Subject: Robotic milling cell for training

Hello,

We supply training equipment to technical colleges and to the apprentice shops of machine builders. We need a robotic milling cell: a six-axis industrial arm on a pedestal, with a milling spindle and a clamping table. Students will program it to trim thermoformed plastic covers up to 750 x 600 mm and 400 mm high. We expect to take 1000 a year.

The arm must carry 16 kg, with its centre 150 mm ahead of the tool flange and 100 mm to the side, and reach 2013 mm to the wrist centre. It serves stations all round its foot, with no dead sector. The first axis should reach 180°/s and the tool flange 550°/s, and the flange should turn 300° either way. Repeatability should be 0.1 mm. The spindle takes cutters with 6 mm shanks at 15,000 rpm or more.

The table must fit within 1350 x 900 mm, stand no higher than 850 mm and carry 100 kg. Teachers move it between lessons. Our clamps need 16 mm holes on a 50 mm grid.

The tool flange follows ISO 9409-1-50-7-M6. The floor has eight M16 anchors on a 690 mm circle. Our own controller feeds the motors at 400 V through one size 16B plug with 40 contacts, and reads positions through an eight-contact M23 plug. If power fails, every axis must hold.

College hoists lift 300 kg, so the robot without its pedestal must stay below that, and the whole cell below 650 kg. Rooms are dry but full of plastic chips. A technician should be able to change any motor without taking off another part of the arm.

The builder will be a machine works with hand assembly. It has no permanent moulds or press tools.

Kind regards

The designer's answer:

**1. What the load asks of each axis**

The worst case is the arm stretched out level with 16 kg held 150 mm ahead of the flange. I estimate 28 kg for the link arm, 31 kg for the arm with its motors, 8 kg for the forearm and wrist head, and 5 kg for the swivel. These masses must still be weighed.

- A2: 9.81 x (28 x 0.49 + 31 x 1.03 + 8 x 1.62 + 5 x 1.91 + 16 x 2.14) = about 1000 Nm. The reducer is rated at 1225 Nm, and the motor gives 12 x 144 = 1730 Nm.
- A3: about 290 Nm by the same sum from the elbow. The reducer is rated at 412 Nm; the motor gives 4.2 x 125 = 525 Nm.
- A4 and A5: 157 N x 0.32 m, plus the swivel, is about 54 Nm. The reducers are rated at 82 Nm; the motors give at least 1.4 x 23/18 x 80 = 143 Nm.
- A6: 157 N x 0.1 m = 16 Nm. The reducer is rated at 21 Nm; the motor gives 0.8 x 50 = 40 Nm.
- A1 works against no weight, only inertia, about 190 kg m² when stretched. Its rated 980 Nm reaches 200°/s in 3.5 x 190 / 980 = 0.7 s.

A spring or gas balancer would relieve A2. Since its reducer holds the static load without one, I leave the balancer out.

**2. Where robot and table stand**

Bolting the robot to the table would make one unit. But A2 can give 3060 Nm at its peak, and the weight of robot and table holds down only (255 + 190) x 9.81 x 0.35 = 1530 Nm about the castors' feet. The robot therefore gets its own anchored pedestal, 300 mm high, with its axis 1150 mm from the table's middle. The shoulder then stands 80 mm above the table top.

The reach is 160 + 980 + √(860² + 150²) = 2013 mm. At the far corner of the largest cover, with the flange turned the awkward way, the wrist is 1675 mm from the shoulder. The links span 1853 mm.

**3. More than a full turn, with the cables inside**

A motor on the A1 axis is simpler, but blocks the only path where cables barely move. The motor stands beside the axis instead and drives a hollow reducer through 24 and 86 teeth, 132:1 in all. The cables rise through a 52 mm tube, and about 1000 mm of them lie in a loose turn in the base.

A fixed stop would leave a dead sector. A pin under the column pushes a loose ring 17° either way until its tooth meets a block, so the axis turns ±185° before the stop at 187°. Peak torque puts 2450 / 0.14 = 17.5 kN on the 24 mm pin, 42.5 mm from its root: 550 MPa. That needs quenched and tempered 42CrMo4.

**4. A wrist without motor cables**

Motors at the wrist would shorten the drives, but add weight at the arm's end and take their cables across A4, which turns nearly twice round. All three motors stay on the arm. A4 is driven by a belt, A5 by a tube through the A4 reducer, and A6 by a 12 mm shaft inside that tube. Mitre gears and a belt in the wrist take A6 on to the flange. The price is coupling: the A5 motor must follow A4, and the A6 motor both, which the controller corrects.

The A6 shaft spans 455 mm between bearings and whirls at about 7000 rpm. It runs at 630/6 x 50 = 5250 rpm, or 5400 with the coupling.

**5. Play that reaches the cutter**

Each A1 gear is cut 0.03 mm thin: 0.06 / 86 / 36.75 x 2013 = 0.04 mm at full reach. The small mitre gears are 0.025 mm thin each, and two pairs leave 0.1 / 12.5 / 50 x 224 = 0.04 mm at the cutter. Shims set their mesh. Eccentric bushes tension the arm belts, and a roller the wrist belt.

**6. Mass where it moves**

Base and column are ductile iron, for stiffness near the floor. The castings from the link arm outward are A356-T6. At mid-length the link arm is about 117 x 162 mm with walls of 10 to 12 mm. Even if only its flat walls count, 3060 Nm / 104 cm³ gives 29 MPa. Stiffness governs, not strength.

**7. A table that moves**

The top is 1200 x 800 x 10 mm with aprons and three ribs, on a frame of square and rectangular tube. With 100 kg midway between the rails, one rib sees 981 x 0.62 / 4 = 152 Nm, or 11 MPa. At a corner, 300 mm beyond the last rib, one apron alone would see 981 x 0.3 = 294 Nm, or 33 MPa across its holes.

At about 190 kg, a bare frame would take a hoist. Four levelling castors carry the table instead: with their feet screwed down it stands by its weight, and with the feet up it rolls. Each bears 250 kg, so even two would hold the table and its load, 290 kg. With their welded pads they take up 102 mm of the table's height.

**Making, at 1000 a year**

- Large housings: sand castings, since there are no permanent moulds. They need draft, cored rooms and raised pads, so that machining is kept mostly to joints, seats and holes.
- Pedestal and table: laser-cut plate and sawn tube, welded. The pedestal's top is ground and drilled after welding.
- Shafts, bushes and pulleys: turned from bar; pulley grooves are milled.
- A1 wheel and pinion: turned and hobbed.
- Spindle bracket: milled from 6061 flat bar.
- Bought: motors with brakes, reducers, mitre gears, bearings, belts, couplings, seals, castors, clamps and a 0.75 kW spindle at 18,000 rpm.

**Cables**

Six motors with six wires each, and the spindle with four, fill the 40 contacts. A board in the box behind the base reads the resolvers. The set is clamped on both sides of A1, A2 and A3. The spindle has its own plugged cable, because that one wears.

**Assembly and service**

1. Join the A1 reducer, column and base; fit the A1 motor with its pinion.
2. Add the link arm with both reducers, then the A2 motor, the arm, the A3 motor and the cable set.
3. Build, grease and tension the wrist on the bench; plug in the A6 motor and bolt the wrist on as one unit.
4. Fit the A4 and A5 motors; ports in the arm's flanks reach their couplings.
5. Mount the spindle, fill the oil, set the robot on its pedestal and master the axes, five with gauge pins and A6 by two lines.

Before a motor comes off, support what it holds, as its brake leaves with it. For the A2 or A3 motor, drain the joint's oil too.

**Check against the brief**

- 16 kg at the given offset: reducers and motors suffice on estimated masses; to be tested.
- Reach 2013 mm: met.
- No dead sector: met by the joint, with 370° of travel; the cables' loose turn is to be tested at both ends. The stop pin has little reserve at peak torque, and isn't made for a hit at full speed. A buffered stop must absorb the arm's 190 x 3.5² / 2 = 1160 J, the energy of the spinning rotor and gears, and the motor's push, and still leave a full turn; its size has to be worked out.
- Speeds: 200 and 630°/s at 4390 and 5400 motor rpm, within the motors' 5000 and 8000; met.
- Flange 300° either way: the bare flange turns 350°. With the spindle fitted, its outside cable allows less; missed in milling. The cable needs a slip ring at the flange; how far that moves the cutter out has to be worked out.
- Repeatability 0.1 mm: to be tested, as reducers and castings add to the gear play.
- Cutter: 6 mm shank, 18,000 rpm; met.
- Largest cover: within reach; collisions to be tested.
- Table: 1200 x 800 mm, or 1234 x 834 mm with the castors turned out, 740 mm high without clamps, 16.2 mm holes at 50 mm; met. 100 kg: met by calculation.
- Movable table: rolling is met by calculation. At an assumed rolling resistance of 3%, it takes 190 x 9.81 x 0.03 = 56 N on a swept floor; the pushing force is to be tested. Returning is missed: the table must be measured in again after each move. It needs locating seats on the floor. How they are fixed has to be worked out, as the floor has only the pedestal's anchors; return accuracy is to be tested.
- Flange, anchors and plugs: seven M6 threads and a 6 mm pin hole on a 50 mm circle round a 31.5 mm bore; eight 18 mm holes for the M16 anchors on 690 mm; a 16B plug with 40 contacts and an M23 with eight; met.
- Holding without power: all six motors have brakes. A2's must hold 1000 / 144 = 7 Nm; to be tested.
- Mass: robot about 255 kg, cell 585 kg; both to be weighed.
- Chips: covers, gaskets and plugs close the drives; to be tested.
- Motor change: met for five. Missed for A6, whose motor comes out only with the wrist off. The arm needs a hinged, sealed hatch over that motor; the stiffness it costs has to be worked out.

**Weak stop, unlocated table, tied flange, shut-in motor**

The model that follows still has all four. The stop holds up release, because students work near the arm; so do the table's seats and the hatch, which lessons and service need. So does the slip ring, since the brief's 300° either way must hold in milling too.

design.py (build123d, millimetres) builds the pieces and their assembly, and ends with product, the parts list, where each made piece names the folder of its shop programs. Its other words: bodies: what moves as one, the first standing still; joins: how the copies of a body hold; joints: a tree, each at 0 in the pose drawn; stops: copies that meet at the end of a range; couples: gears, screws, belts and cables; followers: pushed along until they touch; order: each copy with the way it comes from, and how far; show: about six seconds of the product at work; stands: false if it is held, hung or bolted down; mounted: what a wall, door or bench holds; pushed: stays until it is moved on; yearly: how many are made in a year; spec: the ratings, loads, sizes and flows of such a product; drives: what moves each axis; tools: tool points with their payload; harnesses: wires and cables with their ends, holds and runs, cut to length. Part 1 of 5:

FILE: design.py
"""Milling training cell: a six-axis arm of 16 kg payload and 2013 mm reach on its pedestal, with spindle and clamping table."""

import math
from bisect import bisect
from functools import cache
from itertools import accumulate
from typing import NamedTuple

from build123d import *


# ---------------------------------------------------------------- Axes
ROBOT_Y, PEDESTAL_H = 1150, 300
SHOULDER_X, SHOULDER_Z = 160, 520
LINK_L, ARM_RISE, FOREARM_L, FLANGE_X = 980, 150, 860, 153
POSE = {"a1": 4.4, "a2": -42, "a3": 82, "a4": -62, "a5": 103, "a6": 0}
RANGE = {"a1": (-185, 185), "a2": (-185, 65), "a3": (-138, 175), "a4": (-350, 350), "a5": (-130, 130), "a6": (-350, 350)}
SPEED = {"a1": 200, "a2": 175, "a3": 190, "a4": 430, "a5": 430, "a6": 630}
# At these angles the pin of each gauge cartridge can drop into its notch, and the two lines of A6 meet
MASTERING = {"a1": 35, "a2": -105, "a3": 120, "a4": 0, "a5": 0, "a6": 0}

# Each link has a frame of its own: x forward, y to the robot's left.
X, Y, Z = Vector(1, 0, 0), Vector(0, 1, 0), Vector(0, 0, 1)
PEDESTAL = Pos(0, ROBOT_Y, 0) * Rot(0, 0, -90)
BASE = PEDESTAL * Pos(0, 0, PEDESTAL_H)
COLUMN = BASE * Rot(0, 0, -POSE["a1"])
LINK = COLUMN * Pos(SHOULDER_X, 0, SHOULDER_Z) * Rot(0, POSE["a2"], 0)
ARM = LINK * Pos(LINK_L, 0, 0) * Rot(0, POSE["a3"], 0)
WRIST = ARM * Pos(FOREARM_L, 0, ARM_RISE) * Rot(-POSE["a4"], 0, 0)
SWIVEL = WRIST * Rot(0, POSE["a5"], 0)
FLANGE = SWIVEL * Pos(FLANGE_X, 0, 0) * Rot(-POSE["a6"], 0, 0)

# ---------------------------------------------------------------- Shop standards
DRAFT = 2
LEAD = 0.5  # lead-in chamfer of seats, spigots and shaft ends
FLAT = 0.5  # depth of the flat in a D-bore
KEY, KEY_IN_SHAFT, KEY_IN_HUB, LONG_KEY, SHORT_KEY = 3, 1.8, 1.4, 18, 8  # DIN 6885 keys, a tight P9 fit in shaft and hub
PLAY = 0.03  # running play inside bought units
BOND = 0.02  # play of a seat that takes retaining compound
K5 = 0.01  # mean interference of a bearing's journal
FLOAT = 1  # room behind the outer ring of a floating bearing
CORD, SQUEEZED = 2, 0.8  # the usual O-ring's cord, and the share of any cord that its seat leaves
GLAND = SQUEEZED * CORD
KEY_PORT, PLUG_SUNK = 6, 0.5  # holes through which a hexagon key reaches a coupling, or grease a gear
SHORT_GAUGE, LONG_GAUGE, GAUGE_GAP, NOTCH_DEPTH = 17.5, 76, 0.5, 1.5  # from a cartridge's seat to its pin's tip, and from there to what passes under it
PIN_D, PIN_SOCKET, PIN_TIGHT = 24, 40, 0.04  # pins of the end stops
PITCH = {3: 0.5, 4: 0.7, 5: 0.8, 6: 1, 8: 1.25, 10: 1.5, 12: 1.75, 16: 2, 20: 2.5}
CLEAR = {3: 3.4, 4: 4.5, 5: 5.5, 6: 6.6, 8: 9, 10: 11, 12: 13.5, 16: 18, 20: 22}
CAP_HEAD = {3: (5.5, 2.5), 4: (7, 3), 5: (8.5, 4), 6: (10, 5), 8: (13, 6), 10: (16, 8), 12: (18, 10)}  # ISO 4762: head, key
DRILL_POINT = 140


# ---------------------------------------------------------------- Features
class Holes(NamedTuple):
    """Drilled holes at spots of a face; thread: the tapped depth; sink: diameter and depth of a counterbore; fine: a fine thread's pitch."""
    face: Plane
    spots: list
    d: float
    depth: float
    thread: float = 0
    sink: tuple = (0, 0)
    through: bool = False
    reamed: bool = False
    fine: float = 0


class Seat(NamedTuple):
    """A round seat below a face; cored: the hole that is there before; above: how high metal may stand over the face; fit: H7."""
    face: Plane
    d: float
    depth: float
    cored: float = 0
    lead: float = LEAD
    above: float = 0
    fit: bool = True


class Pocket(NamedTuple):
    """A pocket or a flat whose floor is the face, cleared up to a height."""
    face: Plane
    length: float
    width: float
    corner: float
    height: float


class Groove(NamedTuple):
    """A ring groove in a face; d: its middle line."""
    face: Plane
    d: float
    width: float
    depth: float


class Keyseat(NamedTuple):
    """The round-ended seat of a key, along the face's x."""
    face: Plane
    length: float


class Notch(NamedTuple):
    """A 90 degree V along the face's x, open at both ends."""
    face: Plane
    length: float
    depth: float = NOTCH_DEPTH


def facing(at, way, across=None):
    """The plane of a face at a point that looks a given way."""
    return Plane(at, x_dir=across or (Y if abs(way.X) > 0.9 else X), z_dir=way)


def polar(radius, angle):
    return radius * math.cos(math.radians(angle)), radius * math.sin(math.radians(angle))


def ring(circle, count, first=0):
    return tuple(polar(circle / 2, first + k * 360 / count) for k in range(count))


def corners(length, width, x=0, y=0):
    return [(x + i * length / 2, y + j * width / 2) for i, j in ((1, 1), (-1, 1), (-1, -1), (1, -1))]


MIDDLE = [(0, 0)]


def tapped(face, spots, m, thread, through=False):
    return Holes(face, spots, m, thread if through else thread + 3 * PITCH[m], thread, through=through)


def clear(face, spots, m, depth, sink=(0, 0)):
    return Holes(face, spots, CLEAR[m], depth, sink=sink, through=True)


def recess(face, d, depth, cored=0, above=1):
    return Seat(face, d, depth, cored, 0, above, False)


def plugged(face, m, thread, d, depth):
    """A hole that a screw plug closes."""
    return [tapped(face, MIDDLE, m, thread), Holes(face, MIDDLE, d, depth, through=True)]


def gauge_hole(seat, sunk, depth, d=20):
    """The spot face, the thread and the pin's passage of a gauge cartridge."""
    return [recess(seat.offset(sunk), d, sunk), *plugged(seat, 8, 8, 6.8, depth)]


def pin_sockets(face, spots):
    return Holes(face, spots, PIN_D, PIN_SOCKET + 1, reamed=True)


def outline(plane, points):
    """A sketch through corners (u, v) or (u, v, radius)."""
    with BuildSketch(plane) as sketch:
        Polygon(*[p[:2] for p in (points if sum(a[0] * b[1] - a[1] * b[0] for a, b in zip(points, [*points[1:], points[0]])) > 0 else points[::-1])], align=None)
        for u, v, radius in (p for p in points if len(p) > 2):
            fillet(sketch.vertices().sort_by_distance((u, v, 0))[0], radius)
    return sketch.sketch


def lengthwise(plane):
    """The sketch plane (radius, height) through a face's axis."""
    return Plane(plane.origin, x_dir=plane.x_dir, z_dir=-plane.y_dir)


def turn(points, plane=Plane.XY, mode=Mode.ADD):
    """Revolves corners (radius, height) about the plane's axis."""
    return revolve(outline(lengthwise(plane), points), Axis(plane.origin, plane.z_dir), mode=mode)


def rod(d, z0, z1, plane=Plane.XY, spots=MIDDLE, mode=Mode.ADD):
    with Locations(*[plane.location * Pos(u, v, (z0 + z1) / 2) for u, v in spots]):
        Cylinder(d / 2, abs(z1 - z0), mode=mode)


def sleeve(bore, d, z0, z1, plane=Plane.XY, mode=Mode.ADD):
    turn([(bore / 2, z0), (d / 2, z0), (d / 2, z1), (bore / 2, z1)], plane, mode)


def block(x0, x1, y0, y1, z0, z1, corner=0, plane=Plane.XY, taper=0, mode=Mode.ADD):
    with BuildSketch(plane.offset(z0)) as sketch:
        with Locations(((x0 + x1) / 2, (y0 + y1) / 2)):
            RectangleRounded(x1 - x0, y1 - y0, corner) if corner else Rectangle(x1 - x0, y1 - y0)
    extrude(sketch.sketch, z1 - z0, taper=taper, mode=mode)


def stepped(start, *steps, inside=False, lead=LEAD):
    """The line (radius, height) of a shaft or a bore from steps (diameter, up to), with a lead-in at both ends."""
    line, way = [], lead if inside else -lead
    for d, end in steps:
        line += [(d / 2, start), (d / 2, end)]
        start = end
    (r0, z0), (r1, z1) = line[0], line[-1]
    return [(r0 + way, z0), (r0, z0 + lead), *line[1:-1], (r1, z1 - lead), (r1 + way, z1)]


def lathe(outer, inner=None):
    turn(outer + (inner or [(0, outer[0][1]), (0, outer[-1][1])])[::-1])


def machine(*features):
    """Cuts holes, seats and pockets into the part that is being built."""
    for f in features:
        if isinstance(f, Pocket):
            block(-f.length / 2, f.length / 2, -f.width / 2, f.width / 2, 0, f.height, f.corner, f.face, mode=Mode.SUBTRACT)
        elif isinstance(f, Groove):
            sleeve(f.d - f.width, f.d + f.width, -f.depth, 0, f.face, Mode.SUBTRACT)
        elif isinstance(f, Keyseat):
            with BuildSketch(f.face) as slot:
                SlotOverall(f.length, KEY)
            extrude(slot.sketch, KEY_IN_SHAFT, both=True, mode=Mode.SUBTRACT)
        elif isinstance(f, Notch):
            across = Plane(f.face.origin, x_dir=f.face.y_dir, z_dir=f.face.x_dir)
            extrude(outline(across, [(0, -f.depth), (f.depth + 1, 1), (-f.depth - 1, 1)]), f.length / 2, both=True, mode=Mode.SUBTRACT)
        elif isinstance(f, Seat):
            mouth = [(f.d / 2, -f.lead), (f.d / 2 + f.lead, 0), (0, 0)] if f.lead else [(f.d / 2, f.above), (0, f.above)]
            turn([(0, -f.depth), (f.d / 2, -f.depth), *mouth], f.face, Mode.SUBTRACT)
        else:
            r, depth = (f.d - PITCH[f.d] if f.thread and not f.through else f.d) / 2, f.depth + 0.5 * (f.through or f.reamed)
            line = [(0, -depth - r / math.tan(math.radians(DRILL_POINT / 2))), (r, -depth)]
            if f.thread and not f.through:
                line += [(r, -f.thread), (f.d / 2, -f.thread)]
            line += [(f.d / 2, -f.sink[1]), (f.sink[0] / 2, -f.sink[1]), (f.sink[0] / 2, 0)] if f.sink[0] else [(f.d / 2, 0)]
            drill = turn([*line, (0, 0)], mode=Mode.PRIVATE)
            with Locations(*[f.face.location * Pos(u, v) for u, v in f.spots]):
                add(drill, mode=Mode.SUBTRACT)


def between(rows, count):
    """Rows at even steps, on curves that pass through the given ones without overshooting."""
    rates = [[(v - u) / (b[0] - a[0]) for u, v in zip(a, b)] for a, b in zip(rows, rows[1:])]
    slopes = [rates[0], *([2 * p * q / (p + q) if p * q > 0 else 0 for p, q in zip(a, b)] for a, b in zip(rates, rates[1:])), rates[-1]]
    out = []
    for i in range(count):
        x = rows[0][0] + (rows[-1][0] - rows[0][0]) * i / (count - 1)
        k = min(bisect([r[0] for r in rows], x), len(rows) - 1) - 1
        h = rows[k + 1][0] - rows[k][0]
        t = (x - rows[k][0]) / h
        out.append([(1 + 2 * t) * (1 - t) ** 2 * a + t * (1 - t) ** 2 * h * p + t * t * (3 - 2 * t) * b + t * t * (t - 1) * h * q
                    for a, b, p, q in zip(rows[k], rows[k + 1], slopes[k], slopes[k + 1])])
    return out


def oval(plane, u0, u1, half, full, lean=DRAFT):
    """A cast section, u0 to u1 along the parting and half to each side. full: 2 an ellipse, 6 nearly square; both halves lean in from the parting."""
    lean = math.tan(math.radians(lean)) * half
    with BuildSketch(plane) as sketch:
        with BuildLine():
            for side in (1, -1):
                turns = [k * math.pi / 400 for k in range(401)]
                rise = [0, *(math.sin(t) ** (2 / full) for t in turns[1:-1]), 0]
                fine = [Vector((u0 + u1) / 2 + side * ((u1 - u0) / 2 - lean * r) * math.copysign(abs(math.cos(t)) ** (2 / full), math.cos(t)), side * half * r) for t, r in zip(turns, rise)]
                run = [0, *accumulate((b - a).length for a, b in zip(fine, fine[1:]))]
                spots = [(bisect(run, run[-1] * k / 12) - 1, run[-1] * k / 12) for k in range(1, 12)]
                points = [fine[0], *(fine[i] + (fine[i + 1] - fine[i]) * ((s - run[i]) / (run[i + 1] - run[i])) for i, s in spots), fine[-1]]
                ways = [Vector(-lean, way * half).normalized() * (side * run[-1] / 12) for way in (1, -1)]
                add(Edge.make_spline(points, ways, parameters=list(range(13)), scale=False))
        make_face()
    return sketch.sketch


def half_gap(module, teeth, radius, backlash):
    """Half the angle of a hobbed 20 degree tooth gap at a radius."""
    pitch, slope = module * teeth / 2, math.tan(math.radians(20))
    heights = [pitch - 1.25 * module + k * module / 40 for k in range(100)]
    return math.degrees(max(side * math.acos(h / radius) - (side * math.sqrt(radius ** 2 - h ** 2) - math.pi * module / 4 - backlash / 2 - (h - pitch) * slope) / pitch
                            for h in heights if h <= radius for side in ((1,) if h <= pitch else (-1,))))


def hob(module, teeth, tip, z0, z1, backlash):
    """Cuts the gaps of a spur wheel; a tooth stands on +x."""
    root = module * (teeth / 2 - 1.25)
    radii = [root + (tip - root) * k for k in (0, 0.07, 0.3, 0.65, 1)]
    flank = [polar(r, half_gap(module, teeth, r + 1e-9, backlash)) for r in radii]
    with BuildSketch() as gap:
        with BuildLine():
            for side in (1, -1):
                points = [(u, side * v) for u, v in flank]
                ThreePointArc(*points[:3])
                ThreePointArc(*points[2:])
            (u0, v0), (u1, v1) = flank[0], flank[-1]
            Line((u0, v0), (u0, -v0))
            Polyline((u1, v1), (tip + 1, v1), (tip + 1, -v1), (u1, -v1))
        make_face()
    with BuildSketch(Plane.XY.offset(z0)) as gaps:
        with PolarLocations(0, teeth, 180 / teeth):
            add(gap.sketch)
    extrude(gaps.sketch, z1 - z0, dir=Z, mode=Mode.SUBTRACT)


# ---------------------------------------------------------------- Bought drives, by catalogue
class Motor(NamedTuple):
    """Servo motor: flange face at z = 0, shaft toward -z, sockets on +x."""
    square: float
    length: float
    shaft: float
    shaft_l: float
    pilot: float
    circle: float
    screw: int
    flange: float
    cap_l: float
    key: float
    grams: int
    name: str

    @property
    def ring(self):
        """The bore of the O-ring under its pilot."""
        return self.pilot - 5


MAIN_MOTOR = Motor(108, 270, 24, 50, 95, 130, 8, 12, 24, 8, 10500, "AC servo motor 108 frame 400 V 12 Nm 9 A 5000 rpm with resolver, 24 V brake and shaft seal")
ELBOW_MOTOR = Motor(84, 165, 19, 40, 60, 100, 6, 10, 6, 6, 4400, "AC servo motor 84 frame 400 V 4.2 Nm 4 A 6000 rpm with resolver, 24 V brake and shaft seal")
WRIST_MOTOR = Motor(68, 152, 14, 30, 50, 78, 5, 8, 14, 0, 2300, "AC servo motor 68 frame 400 V 1.4 Nm 2.2 A 8000 rpm with resolver and 24 V brake")
HAND_MOTOR = Motor(58, 135, 9, 20, 40, 66, 4, 7, 10, 0, 1500, "AC servo motor 58 frame 400 V 0.8 Nm 1.4 A 8000 rpm with resolver and 24 V brake")
PILOT_L = 3


class Cycloidal(NamedTuple):
    """Cycloidal reducer: the carrier's face at z = 0, the case's flange from z0 to z1."""
    carrier: float
    pilot: float
    d: float
    z0: float
    z1: float
    length: float
    bore: float
    case_spots: list
    case_m: int
    carrier_spots: list
    carrier_m: int
    ratio: float
    grams: int
    name: str


A1_GEAR = Cycloidal(176, 210, 250, 24, 49, 73, 62, ring(233, 12, 15), 10, ring(136, 9, 10), 12, 36.75, 18000, "hollow cycloidal reducer size 100C 36.75:1")
A2_GEAR = Cycloidal(160, 186, 221, 45, 70, 80, 34, ring(204, 16), 8, ring(128, 12), 10, 145, 13900, "cycloidal reducer size 125N 145:1")
A3_GEAR = Cycloidal(118, 136, 159, 37, 57, 65, 34, ring(147, 16), 6, ring(92, 8, 22.5), 10, 126, 6300, "cycloidal reducer size 42N 126:1")
CASE_PILOT_L = 16


class StrainWave(NamedTuple):
    """Strain wave reducer: the flange's seat at z = 0, the output's face at z = length and proud of the case, the input toward -z."""
    pilot: float
    pilot_l: float
    d: float
    flange: float
    body: float
    length: float
    output: float
    cup: float
    shaft: float
    shaft_l: float
    case_spots: list
    output_spots: list
    output_m: int
    ratio: int
    grams: int
    name: str
    proud: float = 1


A4_GEAR = StrainWave(60, 8, 110, 26, 110, 48, 85, 56, 35, 16, ring(102, 12, 15), ring(68, 8, 22.5), 5, 80, 2100, "hollow strain wave reducer size 25 80:1")
A5_GEAR = StrainWave(70, 8, 90, 18, 73, 44, 54, 62, 20, 21, ring(82, 8, 22.5), ring(38, 6), 6, 80, 1250, "strain wave reducer size 25 80:1", 4)
A6_GEAR = StrainWave(56, 22, 79, 9, 62, 19, 52, 42, 8, 34, ring(71, 8, 22.5), ring(42, 8, 22.5), 4, 50, 680, "strain wave reducer size 17 50:1")
A4_HOLLOW, A4_INPUT_D, A4_INPUT_T, A4_INPUT_SPOTS = 29, 57, 6, ring(48, 6)

# Sealed ball bearings: bore, outside, width. All journals are k5 and all seats H7, though most are drawn at the nominal size
BEARING = {"6814": (70, 90, 10), "6008": (40, 68, 15), "6806": (30, 42, 7), "6804": (20, 32, 7), "6201": (12, 32, 10), "6000": (10, 26, 8), "6900": (10, 22, 6), "6700": (10, 15, 4)}


def motor_seat(face, motor, cored=0):
    """Over oil, an O-ring lies on its floor under the motor's pilot."""
    return Seat(face, motor.pilot, PILOT_L + GLAND, cored)


def motor_taps(face, motor):
    return tapped(face, ring(motor.circle, 4, 45), motor.screw, 2 * motor.screw + 2)


# ---------------------------------------------------------------- Base
FOOT, FOOT_T, BASE_H, DRUM_R, DRUM_TOP_R = 370, 28, 287, 180, 173
DECK_UNDER, DECK_FLOOR, DECK_Z, DECK_PILOT, DECK_PAD_R, DECK_CORE = 158, 176, 183, 3, 107, 50
# A1 turns more than once round: the column's pin takes the drag ring's tooth along until it meets a block, at 187 degrees
DRAG_Z, DRAG_W, DRAG_T, DRAG_SWING, TOOTH_W, TOOTH_R, STOP_PIN_R, STOP_PIN_Z = 178, 20, 15, 17, 24, 154, 140, 186
STOP_GAP, STOP_STOCK, STOP_FLAT_R, STOP_FLAT_ANGLE = 1, 3, 137, DRAG_SWING + 12  # the blocks are milled where the pin passes over them
LEDGE_D, LEDGE_H, SOLE_D, SOLE_Z, SOLE_T = 300, 24, 334, 7, 2  # the cover on which the cable set's loop glides
BLOCK_R, BLOCK_TOP, BLOCK_W, BLOCK_H, BLOCK_T, BLOCK_ANGLE, BLOCK_SPOTS = 172, 289.5, 20, 50, 10, 25, [(20, 0), (40, 0)]  # the gauge block with the A1 notch
TUBE_D, TUBE_BORE, TUBE_COLLAR = 58, 52, 66
SUMP_D, SUMP_DEPTH, DECK_RING, DRAIN_D, DRAIN_R = 106, 5, 112, 10, 47
BOX_X, BOX_Z, WINDOW_Z, WINDOW_D, WINDOW_RING = -185, 132, 82, 50, (75, 3)
FOOT_SPOTS, FOOT_PIN_SPOTS = corners(300, 300), [(110, 165), (-110, -165)]
FOOT_PIN_D, FOOT_PIN_SHANK, FOOT_PIN_L = 12, 10, 15  # head and shank are equally long
BOX_SPOTS = corners(104, 130)
DECK = facing((0, 0, DECK_Z), Z)
BOX = facing((BOX_X, 0, BOX_Z), -X, -Y)
WINDOW = BOX.shift_origin((BOX_X, 0, WINDOW_Z))
SOLE = facing((0, 0, SOLE_Z), -Z)
BLOCK_SEAT = facing((*polar(BLOCK_R, BLOCK_ANGLE), BLOCK_TOP), Vector(*polar(1, BLOCK_ANGLE)), -Z)
SOLE_TAPS, BLOCK_TAPS = tapped(SOLE, ring(316, 6, 30), 6, 10), tapped(BLOCK_SEAT, BLOCK_SPOTS, 5, 11, through=True)
DRAIN = facing((0, 172, DECK_UNDER + 9), Y)
FOOT_HOLES = clear(facing((0, 0, FOOT_T + 4), Z), FOOT_SPOTS, 20, FOOT_T + 4, (42, 6))
DECK_HOLES = clear(facing((0, 0, DECK_UNDER), -Z), A1_GEAR.carrier_spots, 12, DECK_Z - DECK_UNDER, (22, 2))
BOX_TAPS = tapped(BOX, BOX_SPOTS, 6, 12)
STOP_FLATS = [Pocket(facing((*polar(STOP_FLAT_R, angle), STOP_PIN_Z - STOP_GAP), Z, Vector(*polar(1, angle))), 36, 54, 11, STOP_STOCK + 1) for angle in (STOP_FLAT_ANGLE, -STOP_FLAT_ANGLE)]
BASE_CUTS = [Pocket(BOX, 170, 216, 11, 11), Seat(WINDOW, WINDOW_D, 24, fit=False), Groove(WINDOW, sum(WINDOW_RING), 4, SQUEEZED * WINDOW_RING[1]), BOX_TAPS, *STOP_FLATS,
             Seat(DECK.offset(DECK_PILOT), A1_GEAR.carrier, DECK_PILOT, DECK_CORE), Groove(DECK.offset(DECK_PILOT), 2 * DECK_PAD_R + DRAG_W, DRAG_W, DECK_Z + DECK_PILOT - DRAG_Z),
             recess(SOLE.offset(SOLE_Z), SOLE_D, SOLE_Z, LEDGE_D - 10), SOLE_TAPS, Pocket(BLOCK_SEAT.shift_origin(BLOCK_SEAT.origin - Z * 20), BLOCK_H + 16, BLOCK_W + 6, 4.5, 4), BLOCK_TAPS,
             recess(DECK, DECK_RING + 2 * CORD, GLAND, DECK_CORE), recess(DECK.offset(-GLAND), SUMP_D, SUMP_DEPTH - GLAND, DECK_CORE),
             Seat(DECK.offset(-SUMP_DEPTH), TUBE_D, DECK_Z - DECK_UNDER - SUMP_DEPTH + 1, DECK_CORE), FOOT_HOLES, DECK_HOLES,
             Holes(DECK.offset(-SUMP_DEPTH), [(0, DRAIN_R)], DRAIN_D, DECK_Z - SUMP_DEPTH - DRAIN.origin.Z), recess(DRAIN.offset(5), 24, 5), *plugged(DRAIN, 12, 14, DRAIN_D, DRAIN.origin.Y - DRAIN_R - 2),
             Holes(facing((0, 0, 0), -Z), [(u, -v) for u, v in FOOT_PIN_SPOTS], FOOT_PIN_D, FOOT_PIN_L + 1, reamed=True)]


@cache
def base_casting():
    with BuildPart() as base:
        block(-FOOT / 2, FOOT / 2, -FOOT / 2, FOOT / 2, 0, FOOT_T, 35, taper=DRAFT)
        turn([(0, 0), (DRUM_R, 0), (DRUM_TOP_R, BASE_H, 3), (0, BASE_H)])
        fillet(base.edges().filter_by(GeomType.CIRCLE).filter_by(lambda e: abs(e.center().Z - FOOT_T) < 0.1 and e.radius > 100), 4)
        block(BOX_X - 10, -140, -72, 72, 0, 236, 8, taper=1.5)  # pad for the connector box
        turn([(0, DECK_Z + DECK_PILOT), (DECK_PAD_R + 2, DECK_Z + DECK_PILOT), (DECK_PAD_R + DRAG_W - 3, DRAG_Z + 2.5), (DECK_PAD_R + DRAG_W, DECK_FLOOR, 3), (160, DECK_FLOOR, 10), (163, BASE_H), (0, BASE_H)],
             mode=Mode.SUBTRACT)
        for side in (1, -1):  # the blocks that stop the drag ring
            flank = facing((0, 0, DECK_FLOOR - 1), Z, Vector(*polar(1, side * DRAG_SWING)))
            extrude(outline(flank, [(u, side * (TOOTH_W / 2 - 0.1 + v), 3) for u, v in ((129, 0), (167, 0), (162, 30), (124, 30))]), STOP_PIN_Z - STOP_GAP + STOP_STOCK - flank.origin.Z, taper=DRAFT)
    return base.part


def base_room():
    return turn([(0, 0), (LEDGE_D / 2, 0), (LEDGE_D / 2, LEDGE_H, 6), (168, LEDGE_H, 6), (164, DECK_UNDER, 10), (DECK_CORE / 2, DECK_UNDER),
                 (DECK_CORE / 2, DECK_Z + DECK_PILOT + 3), (0, DECK_Z + DECK_PILOT + 3)], mode=Mode.PRIVATE)


def make_base():
    with BuildPart() as base:
        add(base_casting())
        add(base_room(), mode=Mode.SUBTRACT)
        machine(*BASE_CUTS)
    return base.part


def make_base_cover():
    with BuildPart() as cover:
        with BuildSketch():
            Circle(SOLE_D / 2 - 1)
            with Locations(*SOLE_TAPS.spots):
                Circle(CLEAR[6] / 2, mode=Mode.SUBTRACT)
        extrude(amount=SOLE_T)
    return cover.part


def make_drag_ring():
    with BuildPart() as drag:
        with BuildSketch():
            Circle(DECK_PAD_R + DRAG_W - 1)
            Rectangle(TOOTH_R, TOOTH_W, align=(Align.MIN, Align.CENTER))
            Circle(DECK_PAD_R + 0.2, mode=Mode.SUBTRACT)
        extrude(amount=DRAG_T)
    return drag.part


BLOCK_NOTCH = Notch(facing((0, 0, BLOCK_T / 2), -X, Z), BLOCK_T + 2)


def make_gauge_block():
    with BuildPart() as gauge:
        block(0, BLOCK_H, -BLOCK_W / 2, BLOCK_W / 2, 0, BLOCK_T)
        rod(CLEAR[5], 0, BLOCK_T, spots=BLOCK_SPOTS, mode=Mode.SUBTRACT)
        machine(BLOCK_NOTCH)
    return gauge.part


# Connector box with the resolver board, behind the base
BOX_W, BOX_H, BOX_D, BOX_WALL, BOX_FLOOR, LID_T = 220, 196, 120, 5, 8, 2
GASKET_T, GASKET_GAP, LID_STOP_D = 1.5, 1, 9  # a steel ring at each screw stops a cover when its foam has given a third
LID_SPOTS = [*corners(BOX_W - 20, BOX_H - 20), (0, BOX_H / 2 - 8), *[(side * u, v) for u, v in ((BOX_W / 2 - 8, 0), (42, 8 - BOX_H / 2)) for side in (1, -1)]]
BOARD_W, BOARD_H, BOARD_T, BOARD_Y, BOARD_Z = 150, 74, 1.6, 34, 20
BOARD_SPOTS = corners(BOARD_W - 10, BOARD_H - 10)
GUIDE_SPOTS, GUIDE_D, GUIDE_T, GUIDE_L = ring(66, 4, 45), 78, 5, 18
X30_AT, X31_AT, X30_SPOTS, X31_SPOTS = Pos(-74, -20) * Rot(0, 0, 90), (70, 20), corners(103, 32), corners(20, 20)
LID = Plane.XY.offset(BOX_D)
BOX_GUIDE = facing((0, WINDOW_Z - BOX_Z, BOX_FLOOR + 2), Z)
BOX_HOLES = clear(Plane.XY.offset(BOX_FLOOR), BOX_SPOTS, 6, BOX_FLOOR, (14, 2))
LID_TAPS = tapped(LID, LID_SPOTS, 6, 12)
BOARD_TAPS = tapped(facing((0, BOARD_Y, BOARD_Z), Z), BOARD_SPOTS, 3, 8)
BOX_GUIDE_TAPS = tapped(BOX_GUIDE, GUIDE_SPOTS, 5, BOX_FLOOR + 2, through=True)
EARTH_TAPS, COVER_STUD = tapped(Plane.XY.offset(BOARD_Z), [(-72, -32), (72, -32)], 5, 11), (66, -30)
BOX_CUTS = [Seat(BOX_GUIDE, WINDOW_D, BOX_FLOOR + 3, fit=False), BOX_HOLES, LID_TAPS, BOARD_TAPS, BOX_GUIDE_TAPS, EARTH_TAPS]
BOX_BOSSES = [*[(u, v + BOARD_Y) for u, v in BOARD_SPOTS], *EARTH_TAPS.spots]


def box_casting():
    with BuildPart() as box:
        block(-BOX_W / 2, BOX_W / 2, -BOX_H / 2, BOX_H / 2, 0, BOX_D, 12, facing((0, 0, BOX_D), -Z), 1.5)
    return box.part


def box_room():
    with BuildPart() as room:
        block(BOX_WALL - BOX_W / 2, BOX_W / 2 - BOX_WALL, BOX_WALL - BOX_H / 2, BOX_H / 2 - BOX_WALL, 0, BOX_D - BOX_FLOOR, 7, facing((0, 0, BOX_D), -Z), 1.5)
        fillet(room.edges().group_by(Axis.Z)[0], 3)
        for u, v in LID_SPOTS:
            turn([(0, 0), (8.5, 0), (8.5, BOX_D), (0, BOX_D)], facing((u, v, 0), Z), Mode.SUBTRACT)
        for u, v in BOX_BOSSES:
            turn([(0, 4), (6, 4), (4, BOARD_Z), (0, BOARD_Z)], facing((u, v, 0), Z), Mode.SUBTRACT)
        turn([(0, -4), (GUIDE_D / 2 + 0.5, -4), (GUIDE_D / 2 - 1, 0), (0, 0)], BOX_GUIDE, Mode.SUBTRACT)
    return room.part


def make_connector_box():
    with BuildPart() as box:
        add(box_casting())
        add(box_room(), mode=Mode.SUBTRACT)
        machine(*BOX_CUTS)
    return box.part


def make_box_cover():
    with BuildPart() as cover:
        with BuildSketch():
            RectangleRounded(BOX_W, BOX_H, 12)
            with Locations(*LID_SPOTS):
                Circle(CLEAR[6] / 2, mode=Mode.SUBTRACT)
            with Locations(COVER_STUD):
                Circle(CLEAR[5] / 2, mode=Mode.SUBTRACT)
            with Locations(X30_AT):  # cut-out of a size 16B bulkhead housing
                RectangleRounded(86, 35, 3, mode=Mode.SUBTRACT)
                with Locations(*X30_SPOTS):
                    Circle(CLEAR[4] / 2, mode=Mode.SUBTRACT)
            with Locations(X31_AT):  # cut-out of an M23 flange socket
                Circle(10, mode=Mode.SUBTRACT)
                with Locations(*X31_SPOTS):
                    Circle(CLEAR[3] / 2, mode=Mode.SUBTRACT)
        extrude(amount=LID_T)
    return cover.part


def make_box_gasket():
    with BuildPart() as gasket:
        with BuildSketch():
            RectangleRounded(BOX_W, BOX_H, 12)
            RectangleRounded(BOX_W - 2 * BOX_WALL - 2, BOX_H - 2 * BOX_WALL - 2, 6, mode=Mode.SUBTRACT)
            with Locations(*LID_SPOTS):
                Circle(LID_STOP_D / 2 + 3)
                Circle(LID_STOP_D / 2, mode=Mode.SUBTRACT)
        extrude(amount=GASKET_T)
    return gasket.part


def make_resolver_board():
    with BuildPart() as board:
        with BuildSketch():
            Rectangle(BOARD_W, BOARD_H)
            with Locations(*BOARD_SPOTS):
                Circle(1.6, mode=Mode.SUBTRACT)
        extrude(amount=BOARD_T)
    return board.part


# ---------------------------------------------------------------- Rotating column
PLATE_R, PLATE_Z, PLATE_TOP, SKIRT_R = 190, 290, 326, 140
A1_MODULE, WHEEL_TEETH, PINION_TEETH, WHEEL_Z, WHEEL_W, BACKLASH = 2, 86, 24, 264, 18, 0.03  # both gears together leave 0.04 mm at full reach
A1_MOTOR_ANGLE, A1_MOTOR_Z = 151, 446
A1_MOTOR_XY = polar(A1_MODULE * (WHEEL_TEETH + PINION_TEETH) / 2, A1_MOTOR_ANGLE)
ROOF_Z, PINION_BEARING_Z, SEAL_Z, SEAL_D, SEAL_W = 290, 330, 303, 72, 8
GEAR_ROOM_D, TUBE_CORE, WELL_D = 202, 54, 64
SKIRT_RING, CARRIER_RING = (205, 2.5), (145, 3)  # O-rings behind the A1 case and under the A2 carrier: bore, cord
HOUSING_R, HOUSING_Y, SHROUD_Y, CHAMBER_D, CHAMBER_Y, A2_MOTOR_Y = 134, 45, -58, 216, 3, 70
HUB_Y = -95  # the link arm's two joint faces
A2_BUFFER_R, A2_BUFFER_Y, BUFFER_D, BUFFER_L = 156, -54, 40, 32
A2_BUFFER_ANGLES, A2_GAUGE_R, LUG_BACK_Y, A2_LUG_Y = (RANGE["a2"][0] - 15, RANGE["a2"][1] + 15), 149, 18, -62
A2_BUFFER_SPOTS = [polar(A2_BUFFER_R, -angle) for angle in A2_BUFFER_ANGLES]
HOLDER_PLACES, HOLDER_Z, HOLDER_H, HOLDER_SPOTS = ((140, 232), (135, 88)), 320, 42, [(0, 27), (0, -27)]
SKIRT = facing((0, 0, DECK_Z + A1_GEAR.z1), -Z)
TOWER = facing((*A1_MOTOR_XY, A1_MOTOR_Z), Z, Y)
SHOULDER = facing((SHOULDER_X, 0, SHOULDER_Z), Y, -Z)
A2_SEAT = facing((SHOULDER_X, HUB_Y + A2_GEAR.z1, SHOULDER_Z), -Y)
COLUMN_HOLDERS = [facing((*polar(radius, angle), HOLDER_Z), Z, Vector(*polar(1, angle))) for radius, angle in HOLDER_PLACES]  # toward the link arm, toward the two motors
A1_GAUGE = facing((*polar(BLOCK_R + BLOCK_T / 2, BLOCK_ANGLE + MASTERING["a1"]), BLOCK_TOP + GAUGE_GAP + SHORT_GAUGE), Z)
A2_GAUGE = facing(SHOULDER.origin + X.rotate(Axis.Y, MASTERING["a2"]) * A2_GAUGE_R + Y * (A2_LUG_Y + GAUGE_GAP + LONG_GAUGE), Y)
A1_FILLER = facing((*polar(86, 255), HOLDER_Z), Z)
SKIRT_TAPS = tapped(SKIRT, A1_GEAR.case_spots, 10, 18)
TOWER_TAPS = motor_taps(TOWER, MAIN_MOTOR)
CHAMBER_HOLES = clear(SHOULDER.offset(CHAMBER_Y), A2_GEAR.carrier_spots, 10, CHAMBER_Y - A2_SEAT.origin.Y, (20, 2))
CHAMBER_TAPS = tapped(SHOULDER.offset(HOUSING_Y), ring(240, 8, 22.5), 8, 16)
A2_BUFFER_SOCKETS, STOP_PIN_SOCKET = pin_sockets(facing((SHOULDER_X, A2_BUFFER_Y, SHOULDER_Z), -Y), A2_BUFFER_SPOTS), pin_sockets(SKIRT, [(-STOP_PIN_R, 0)])
COLUMN_HOLDER_TAPS = [tapped(seat, HOLDER_SPOTS, 6, 12) for seat in COLUMN_HOLDERS]
COLUMN_CUTS = [
    Seat(SKIRT, A1_GEAR.pilot, CASE_PILOT_L + SQUEEZED * SKIRT_RING[1], 186), recess(facing((0, 0, ROOF_Z - 3), -Z), 100, 3, TUBE_CORE),
    Seat(facing((0, 0, ROOF_Z), -Z), BEARING["6814"][1] + BOND, 10, TUBE_CORE), Seat(facing((0, 0, ROOF_Z + 10), -Z), 82, 2, TUBE_CORE, 0, fit=False), SKIRT_TAPS,
    Seat(facing((0, 0, SEAL_Z - 1), -Z), SEAL_D, SEAL_W + 1, TUBE_CORE), recess(facing((0, 0, SEAL_Z + SEAL_W), -Z), TUBE_D + 3, 19, TUBE_CORE),
    motor_seat(TOWER, MAIN_MOTOR, WELL_D + 9), Seat(TOWER.offset(PINION_BEARING_Z + 22 - A1_MOTOR_Z), BEARING["6008"][1], 22 + FLOAT, WELL_D, 0), TOWER_TAPS,
    *[Pocket(seat, 34, 80, 11, 8) for seat in COLUMN_HOLDERS], *COLUMN_HOLDER_TAPS, *gauge_hole(A1_GAUGE, 16, 16, 30), STOP_PIN_SOCKET,
    recess(A1_FILLER.offset(6), 24, 6), tapped(A1_FILLER, MIDDLE, 12, 14), Holes(A1_FILLER, MIDDLE, 8, HOLDER_Z - ROOF_Z + 3, through=True),
    Seat(SHOULDER.offset(HOUSING_Y), CHAMBER_D, 10, 204), recess(SHOULDER.offset(CHAMBER_Y), 50, 32), CHAMBER_HOLES, CHAMBER_TAPS, *gauge_hole(A2_GAUGE, LUG_BACK_Y - A2_GAUGE.origin.Y, A2_GAUGE.origin.Y - A2_BUFFER_Y),
    recess(facing((SHOULDER_X, SHROUD_Y, SHOULDER_Z), -Y), A2_GEAR.pilot + 4, A2_SEAT.origin.Y - SHROUD_Y - 3, 150),
    Seat(A2_SEAT.offset(3), A2_GEAR.carrier, 3, 50), Groove(A2_SEAT, sum(CARRIER_RING), 4, SQUEEZED * CARRIER_RING[1]), A2_BUFFER_SOCKETS]
# Trunk under the shoulder and its room: height, back, front, half width, fullness
TRUNK_ROOM = [(280, 56, 88, 26, 3), (304, 56, 92, 34, 2.8), (326, 60, 140, 42, 2.6), (345, 64, 170, 36, 2.8), (375, 64, 200, 24, 3), (402, 62, 226, 21, 3.2)]
TRUNK = [(312, 44, 176, 100, 2.4), (328, 46, 178, 78, 2.5), (345, 48, 192, 54, 2.8), (375, 48, 222, 40, 3.2), (410, 46, 254, 36, 3.5), (450, 42, 276, 34, 3.5), (490, 40, 284, 30, 3.5)]


@cache
def column_casting():
    tower_x = A1_MOTOR_XY[0]
    with BuildPart() as column:
        turn([(0, SKIRT.origin.Z), (SKIRT_R - 10, SKIRT.origin.Z), (SKIRT_R, 256, 10), (SKIRT_R, PLATE_Z - 2, 5), (PLATE_R - 6, PLATE_Z + 3, 3), (PLATE_R + 1, PLATE_TOP + 2, 11), (0, PLATE_TOP + 2)])
        extrude(outline(Plane.XY.offset(SKIRT.origin.Z), [(-80, 0), (-80, 106), (-135, 84, 30), (-SKIRT_R - 2, 0)]), 66)  # wall of the pinion's well
        extrude(outline(Plane.XY.offset(SKIRT.origin.Z), [(-112, -50), (-112, 50), (-157.5, 22, 10), (-159, 0), (-157.5, -22, 10)]), 66)  # boss of the stop pin
        extrude(outline(Plane.YZ, [(-200, PLATE_TOP - 4), (0, PLATE_TOP + 1), (200, PLATE_TOP - 4), (200, 340), (-200, 340)]), 200, both=True, mode=Mode.SUBTRACT)
        extrude(outline(Plane.XY.offset(300), [(tower_x - 59, -12, 12), (tower_x + 59, -12, 12), (tower_x + 55, 110, 16), (tower_x - 55, 110, 16)]), A1_MOTOR_Z - 300)
        fillet(column.edges(Select.NEW), 5)
        loft([oval(Plane.XY.offset(z), *row) for z, *row in between(TRUNK, 12)])
        turn([(0, SHROUD_Y), (116, SHROUD_Y, 5), (HOUSING_R + 1, -2, 12), (HOUSING_R - 1, HOUSING_Y), (0, HOUSING_Y)], SHOULDER)
        fillet(column.edges(Select.NEW), 8)
        for angle, reach in (*((angle, A2_BUFFER_R + 22) for angle in A2_BUFFER_ANGLES), (MASTERING["a2"], A2_GAUGE_R + 16)):  # lugs of the buffers and the gauge cartridge
            lug = outline(facing(SHOULDER.origin, -Y, X.rotate(Axis.Y, angle)), [(98, -46, 6), (reach, -24, 20), (reach, 24, 20), (98, 46, 6)])
            extrude(lug, -A2_BUFFER_Y, dir=-Y, taper=3)
            extrude(mirror(lug, Plane.XZ, Mode.PRIVATE), LUG_BACK_Y, dir=Y, taper=3)
        turn([(0, CHAMBER_Y), (100, CHAMBER_Y, 10), (104, HOUSING_Y), (0, HOUSING_Y)], SHOULDER, Mode.SUBTRACT)  # oil chamber
        turn([(0, SHROUD_Y), (91, SHROUD_Y), (88, A2_SEAT.origin.Y - 6, 4), (78, A2_SEAT.origin.Y - 6), (75, A2_SEAT.origin.Y - 3), (0, A2_SEAT.origin.Y - 3)], SHOULDER, Mode.SUBTRACT)
    return column.part


@cache
def column_room():
    """The gear room with the pinion's well."""
    with BuildPart() as room:
        turn([(0, SKIRT.origin.Z), (GEAR_ROOM_D / 2, SKIRT.origin.Z), (GEAR_ROOM_D / 2, 246), (94, 247), (94, ROOF_Z - 3, 3), (TUBE_CORE / 2, ROOF_Z - 3), (TUBE_CORE / 2, PLATE_TOP), (0, PLATE_TOP)])
        turn([(0, WHEEL_Z - 6), (29, WHEEL_Z - 6, 3), (WELL_D / 2, PINION_BEARING_Z - 10), (WELL_D / 2, PINION_BEARING_Z + 14), (37, PINION_BEARING_Z + 26), (37, A1_MOTOR_Z + 10), (0, A1_MOTOR_Z + 10)],
             facing((*A1_MOTOR_XY, 0), Z))
        loft([oval(Plane.XY.offset(z), *row) for z, *row in between(TRUNK_ROOM, 9)])
    return room.part


def make_column():
    with BuildPart() as column:
        add(column_casting())
        add(column_room(), mode=Mode.SUBTRACT)
        machine(*COLUMN_CUTS)
    return column.part


# At the drives' peak torques the A1 pin is bent to 550 MPa, the A2 pins to 290 and the A3 pin to 160
STOP_PIN_OUTER = stepped(-PIN_SOCKET, (PIN_D + PIN_TIGHT, SKIRT.origin.Z - STOP_PIN_Z))
BUFFER_PIN_OUTER = stepped(-PIN_SOCKET, (PIN_D + PIN_TIGHT, BUFFER_L), (PIN_D + 5, BUFFER_L + 2))


def make_stop_pin():
    with BuildPart() as pin:
        lathe(STOP_PIN_OUTER)
    return pin.part


def make_buffer_pin():
    with BuildPart() as pin:
        lathe(BUFFER_PIN_OUTER)
    return pin.part


# The plate that closes the oil chamber and carries the A2 motor
MOTOR_PLATE_T, PLATE_RIM_T, PLATE_BOSS_R = A2_MOTOR_Y - HOUSING_Y, 11, 101
MOTOR_PLATE_FACE = Plane.XY.offset(MOTOR_PLATE_T)
MOTOR_PLATE_OUTER = [(CHAMBER_D / 2 - 1, -8), (CHAMBER_D / 2 - 0.06, -7), (CHAMBER_D / 2 - 0.06, 0), (HOUSING_R - 1, 0), (HOUSING_R - 1, PLATE_RIM_T - 2), (HOUSING_R - 3, PLATE_RIM_T),
                     (PLATE_BOSS_R + 9, PLATE_RIM_T), (PLATE_BOSS_R, MOTOR_PLATE_T)]
MOTOR_PLATE_INNER = stepped(-8, (80, MOTOR_PLATE_T - PILOT_L - GLAND), (MAIN_MOTOR.pilot, MOTOR_PLATE_T), inside=True)
PLATE_RING, PLATE_GROOVE = 212.5, (CHAMBER_D - 2 * GLAND, -5.7, -3)  # its O-ring, and the groove: root, from, to
MOTOR_PLATE_HOLES = clear(Plane.XY.offset(PLATE_RIM_T), CHAMBER_TAPS.spots, 8, PLATE_RIM_T)
A2_MOTOR_TAPS = motor_taps(MOTOR_PLATE_FACE, MAIN_MOTOR)
OIL_TAPS = tapped(MOTOR_PLATE_FACE, ring(180, 2), 12, 14)
MOTOR_PLATE_CUTS = [MOTOR_PLATE_HOLES, A2_MOTOR_TAPS, OIL_TAPS, Holes(MOTOR_PLATE_FACE, OIL_TAPS.spots, 8, MOTOR_PLATE_T + 8, through=True)]


def make_motor_plate():
    with BuildPart() as plate:
        lathe(MOTOR_PLATE_OUTER, MOTOR_PLATE_INNER)
        sleeve(PLATE_GROOVE[0], CHAMBER_D + 1, *PLATE_GROOVE[1:], mode=Mode.SUBTRACT)
        machine(*MOTOR_PLATE_CUTS)
    return plate.part


# ---------------------------------------------------------------- Link arm
# Along, outer face, inner face, half height, outer chamfer, inner chamfer
LINK_ROWS = [(0, -218, -104, 122, 44, 22), (60, -222, -106, 117, 44, 22), (180, -240, -116, 99, 40, 24), (330, -252, -130, 88, 36, 26), (520, -253, -136, 81, 34, 26),
             (700, -242, -128, 79, 30, 24), (850, -216, -111, 84, 26, 20), (940, -192, -104, 89, 22, 18), (LINK_L, -190, -103, 90, 22, 18)]
LINK_WALL, HUB_FLOOR_Y, PORT_D = 10, -124, 50
A2_HUB, A3_HUB = facing((0, HUB_Y, 0), Y), facing((LINK_L, HUB_Y, 0), Y)
A2_PORT, A3_PORT = facing((0, LINK_ROWS[0][1] + 3.5, 0), -Y), facing((LINK_L, LINK_ROWS[-1][1] + 3.5, 0), -Y)
A3_BUFFER_R, A3_BUFFER_Y, A3_LUG_Y = 112, -68, -82
A2_LUG, A3_LUG = facing((A2_BUFFER_R, A2_LUG_Y, 0), Y), facing((LINK_L - A3_BUFFER_R, A3_LUG_Y, 0), Y, -X)  # milled with the hubs, for the gauge pins pass over them
A2_HUB_TAPS, A3_HUB_TAPS = tapped(A2_HUB, A2_GEAR.case_spots, 8, 18), tapped(A3_HUB, A3_GEAR.case_spots, 6, 17)
PORT_TAPS = [tapped(port, GUIDE_SPOTS, 5, 14, through=True) for port in (A2_PORT, A3_PORT)]
LINK_EARTH = facing(A3_PORT.origin + Z * 56, -Y)
LINK_CUTS = [Seat(A2_HUB, A2_GEAR.pilot, 12, 150), Seat(A3_HUB, A3_GEAR.pilot, 10, 100), A2_HUB_TAPS, A3_HUB_TAPS, Notch(A2_LUG, 28), Notch(A3_LUG, 28),
             *[recess(port.offset(6), GUIDE_D + 2, 6, PORT_D - 2) for port in (A2_PORT, A3_PORT)], *PORT_TAPS,
             recess(LINK_EARTH.offset(4), 26, 4), tapped(LINK_EARTH, MIDDLE, 5, 14, through=True)]


def link_half(outer, inner, half, outer_chamfer, inner_chamfer, wall):
    """The upper half of the link arm's eight-sided section, less a wall."""
    if wall:
        outer, inner, half, outer_chamfer, inner_chamfer = outer + wall + 2, min(inner - wall, HUB_FLOOR_Y), half - wall, outer_chamfer - wall / 2, inner_chamfer - wall / 2
    lean = 0 if wall else math.tan(math.radians(DRAFT)) * half
    return [(outer, 0), (outer + lean, half - outer_chamfer, 10), (outer + outer_chamfer, half, 10), (inner - inner_chamfer, half, 8), (inner - lean, half - inner_chamfer, 8), (inner, 0)]


@cache
def link_body(wall=0):
    """The beam, lofted through its sections, with a round end about each axis."""
    with BuildPart() as body:
        halves = [(Plane.YZ.offset(x), link_half(*row, wall)) for x, *row in between(LINK_ROWS, 11)]
        beam = loft([outline(plane, half + [(y, -z, r) for y, z, r in half[-2:0:-1]]) for plane, half in halves], mode=Mode.PRIVATE)
        ends = [revolve(outline(plane, half), Axis(plane.origin, way), 180, mode=Mode.PRIVATE) for (plane, half), way in ((halves[0], -Y), (halves[-1], Y))]
        add(Solid(Shell([face for part in (beam, *ends) for face in part.faces() - part.faces().filter_by(Plane.YZ)])))
    return body.part


@cache
def link_casting():
    with BuildPart() as link:
        add(link_body())
        for lug, half, rows in ((A2_LUG, 15, ((0, 0), (29, 6), (58, 34))), (A3_LUG, 22, ((0, 0), (18, 4), (36, 22)))):  # stop lugs: depth, flare
            loft([oval(lug.offset(-depth), -12 - flare / 4, 12 + flare, half + flare / 5, 3.5, 4) for depth, flare in rows])
            fillet(link.edges(Select.NEW), 6)
        for hub, radius in ((A2_HUB, 114), (A3_HUB, 84)):
            turn([(0, -27), (radius + 1, -27), (radius, 0), (0, 0)], hub.rotated((0, 45, 0)))
    return link.part


@cache
def link_room():
    with BuildPart() as room:
        add(link_body(LINK_WALL))
        for port in (A2_PORT, A3_PORT):
            rod(PORT_D, -30, 0, port.rotated((0, 45, 0)))
    return room.part


def hub_dishes():
    """Room for the far end of each reducer."""
    return [turn([(0, -15), (gear.pilot / 2 - 8, -15, 4), (gear.pilot / 2 - 4, 0), (0, 0)], hub, Mode.PRIVATE) for hub, gear in ((A2_HUB, A2_GEAR), (A3_HUB, A3_GEAR))]


def make_link_arm():
    with BuildPart() as link:
        add(link_casting())
        add(hub_dishes(), mode=Mode.SUBTRACT)
        machine(*LINK_CUTS)
        add(link_room(), mode=Mode.SUBTRACT)
    return link.part


# ---------------------------------------------------------------- Arm
class Bellows(NamedTuple):
    """Bellows coupling with two slit clamp hubs, from z = 0 at the motor's end, which stands off the motor's flange; offset: of the clamp screws from the axis."""
    d: float
    length: float
    hub: float
    motor: float
    shaft: float
    stand_off: float
    screw: int
    offset: float

    @property
    def taps(self):
        return Holes(Plane.YZ.offset(-0.5), [(self.offset, z) for z in (self.hub / 2, self.length - self.hub / 2)], self.screw, self.d / 4, self.d / 4)

    @property
    def port(self):
        """From the motor's flange to the screw that clamps the driven shaft."""
        return self.stand_off + self.length - self.hub / 2


WRIST_BELLOWS, HAND_BELLOWS = Bellows(32, 40, 12, WRIST_MOTOR.shaft, 12, 14, 4, 11), Bellows(25, 30, 9, HAND_MOTOR.shaft, 10, 5, 3, 8.5)
ARM_REAR, ARM_FRONT, ARM_R, SHAFT_Y, EAR_R, EAR_Y = -88, 295, 70, 38.5, 90, -66
# Along, half height, half width, fullness, slope of the roof
ARM_ROWS = [(ARM_REAR, 58, 81, 6, 11), (0, 63, 81, 4.4, 11), (120, 69, 77, 3, 10), (210, 72, 72, 2.3, 7), (260, 71, 70, 2.05, 2), (ARM_FRONT, 70.5, 70, 2.04, 1.5)]
ARM_ROOM_ROWS = [(ARM_REAR + 20, 46, 68, 4, 8), (0, 53, 71, 4, 10), (120, 59, 67, 2.9, 9), (190, 56, 62, 2.4, 6), (235, 42, 52, 2.5, 3), (260, 40, 50, 2.6, 2), (ARM_FRONT + 10, 40, 50, 2.6, 2)]
BEARING_PLATE_D, BEARING_PLATE_X, PLATE_FRONT, BEARING_PLATE_SPOTS = 116, 291, 335, corners(60, 80)  # the screws stand clear of the key port
ARM_SPOTS = [polar(63, 45 + 90 * k + step) for k in range(4) for step in (-12, 0, 12)]
ARM_FLANGE_T, POCKET_L, TAIL_CORE = 16, 36, 38
A3_BUFFER_SPOTS = [polar(A3_BUFFER_R, sum(RANGE["a3"]) / 2)]
ARM_NOSE = facing((ARM_FRONT, 0, ARM_RISE), X)
ARM_TAILS = [facing((ARM_REAR, side * SHAFT_Y, ARM_RISE), -X, -Z) for side in (-1, 1)]  # A4, A5
EAR = facing((0, 0, 0), Y, -Z)
A3_SEAT = facing((0, HUB_Y + A3_GEAR.z1, 0), -Y)
A6_GLAND = facing((60, 27, ARM_RISE - 66), -Z)
A3_GAUGE_R, A3_GAUGE_WAY = 106, -X.rotate(Axis.Y, -MASTERING["a3"])
A3_GAUGE = facing(A3_GAUGE_WAY * A3_GAUGE_R + Y * (A3_LUG_Y + GAUGE_GAP + LONG_GAUGE), Y)
CLIP = facing((240, -69, ARM_RISE), -Y, Z.rotate(Axis.Y, -35))

EAR_BORE, EAR_RING = 40, 46
EAR_PORTS = [facing(side * (EAR_R - 4) - Y * 24, side) for side in (-Z, -X)]  # to fill and drain A3
FLANK_PORTS = [facing((ARM_REAR + WRIST_BELLOWS.port, side * (ARM_ROWS[0][2] + PLUG_SUNK), ARM_RISE + side * WRIST_BELLOWS.offset), Y * side) for side in (-1, 1)]
BRACKET_X, BRACKET_Z, BRACKET_SPOTS = 140, 22, [(-54, -112), (-54, -138)]
EAR_HOLES = clear(EAR, A3_GEAR.carrier_spots, 10, -A3_SEAT.origin.Y, (17.5, 12))
EAR_TAPS, BRACKET_TAPS = motor_taps(EAR, ELBOW_MOTOR), tapped(EAR, BRACKET_SPOTS, 6, 14)
TAIL_TAPS = [motor_taps(tail, WRIST_MOTOR) for tail in ARM_TAILS]
NOSE_HOLES = clear(ARM_NOSE, ARM_SPOTS, 5, ARM_FLANGE_T)
A3_BUFFER_SOCKET = pin_sockets(facing((0, A3_BUFFER_Y, 0), -Y), A3_BUFFER_SPOTS)


def screw_pockets(face, floor, flange, width):
    """Four pockets on the diagonals behind a flange, for the heads of its screws."""
    ways = [face.x_dir * u + face.y_dir * v for u, v in ring(2, 4, 45)]
    return [Pocket(facing(face.origin - face.z_dir * (flange + POCKET_L / 2) + way * floor, way, face.z_dir), POCKET_L, width, 5.5, 22) for way in ways]


ARM_POCKETS = screw_pockets(ARM_NOSE, 56.5, ARM_FLANGE_T, 48)
ARM_CUTS = [motor_seat(EAR, ELBOW_MOTOR), Seat(EAR.offset(-PILOT_L - GLAND), EAR_BORE, 38, fit=False), EAR_HOLES, EAR_TAPS, BRACKET_TAPS, *gauge_hole(A3_GAUGE, -A3_GAUGE.origin.Y, A3_GAUGE.origin.Y - A3_BUFFER_Y),
            recess(facing((0, EAR_Y, 0), -Y), A3_GEAR.pilot + 4, A3_SEAT.origin.Y - EAR_Y - 3, 108), Seat(A3_SEAT.offset(3), A3_GEAR.carrier, 3, EAR_BORE), A3_BUFFER_SOCKET,
            recess(A3_SEAT, EAR_RING + 2 * CORD, GLAND), *[cut for port in EAR_PORTS for cut in (recess(port.offset(5), 20, 5), *plugged(port, 12, 14, 8, EAR_R - EAR_BORE / 2))],
            *[cut for port in FLANK_PORTS for cut in plugged(port, 8, 11, KEY_PORT, 25)],
            Seat(ARM_NOSE, BEARING_PLATE_D, ARM_FRONT - BEARING_PLATE_X + 7, 76), NOSE_HOLES,
            *[motor_seat(tail, WRIST_MOTOR, 36) for tail in ARM_TAILS], *TAIL_TAPS,
            recess(CLIP.offset(3), 16, 3), tapped(CLIP, MIDDLE, 6, 10), recess(A6_GLAND.offset(6), 44, 6), Holes(A6_GLAND, MIDDLE, 32, 22, 22, through=True, fine=1.5)]


def arm_loft(rows):
    loft([oval(Plane((x, 0, ARM_RISE), x_dir=Z, z_dir=X), -high, high, wide, full, lean) for x, high, wide, full, lean in between(rows, 16)])


@cache
def arm_casting():
    with BuildPart() as arm:
        with BuildSketch(Plane.XZ) as ear:
            with BuildLine():
                rim = CenterArc((0, 0), EAR_R, 175, 140)
                Polyline(rim @ 1, (196, 106), (196, 140), (-76, 140), rim @ 0)
            make_face()
        extrude(ear.sketch, -EAR_Y, dir=-Y, taper=4)
        extrude(outline(Plane.XY.offset(-100), [(92, EAR_Y - 1), (200, -20), (200, EAR_Y - 1)]), 260, mode=Mode.SUBTRACT)
        arm_loft(ARM_ROWS)
        fillet(arm.edges(Select.NEW), 5)
        turn([(0, 0), (22, 0), (24.5, -46), (0, -46)], A3_BUFFER_SOCKET.face.shift_origin(A3_BUFFER_SOCKET.face.from_local_coords(A3_BUFFER_SPOTS[0])))
        lug = [(74, -24), (A3_GAUGE_R + 14, -14, 11), (A3_GAUGE_R + 14, 14, 11), (74, 24)]  # of the gauge cartridge
        extrude(outline(facing(EAR.origin, -Y, A3_GAUGE_WAY), lug), -EAR_Y, dir=-Y, taper=3)
        x, y, z = A6_GLAND.origin  # the pad under the gland
        block(x - 26, x + 26, -z - 26, 5 - z, 0, y + 24, 5, facing(EAR.origin, Y), 3)
        turn([(0, EAR_Y), (66, EAR_Y), (64, A3_SEAT.origin.Y - 6, 4), (57, A3_SEAT.origin.Y - 6), (54, A3_SEAT.origin.Y - 3), (0, A3_SEAT.origin.Y - 3)], EAR, Mode.SUBTRACT)
    return arm.part


@cache
def arm_room():
    with BuildPart() as room:
        arm_loft(ARM_ROOM_ROWS)
        for tail in ARM_TAILS:
            rod(TAIL_CORE, -25, 0, tail)
    return room.part


def make_arm():
    with BuildPart() as arm:
        add(arm_casting())
        machine(*ARM_POCKETS, *ARM_CUTS)
        add(arm_room(), mode=Mode.SUBTRACT)
    return arm.part


# ---------------------------------------------------------------- A4 housing and forearm, both along z
A4_SEAT_X, SEAM_X, SEAM_R = 392, 430, 62
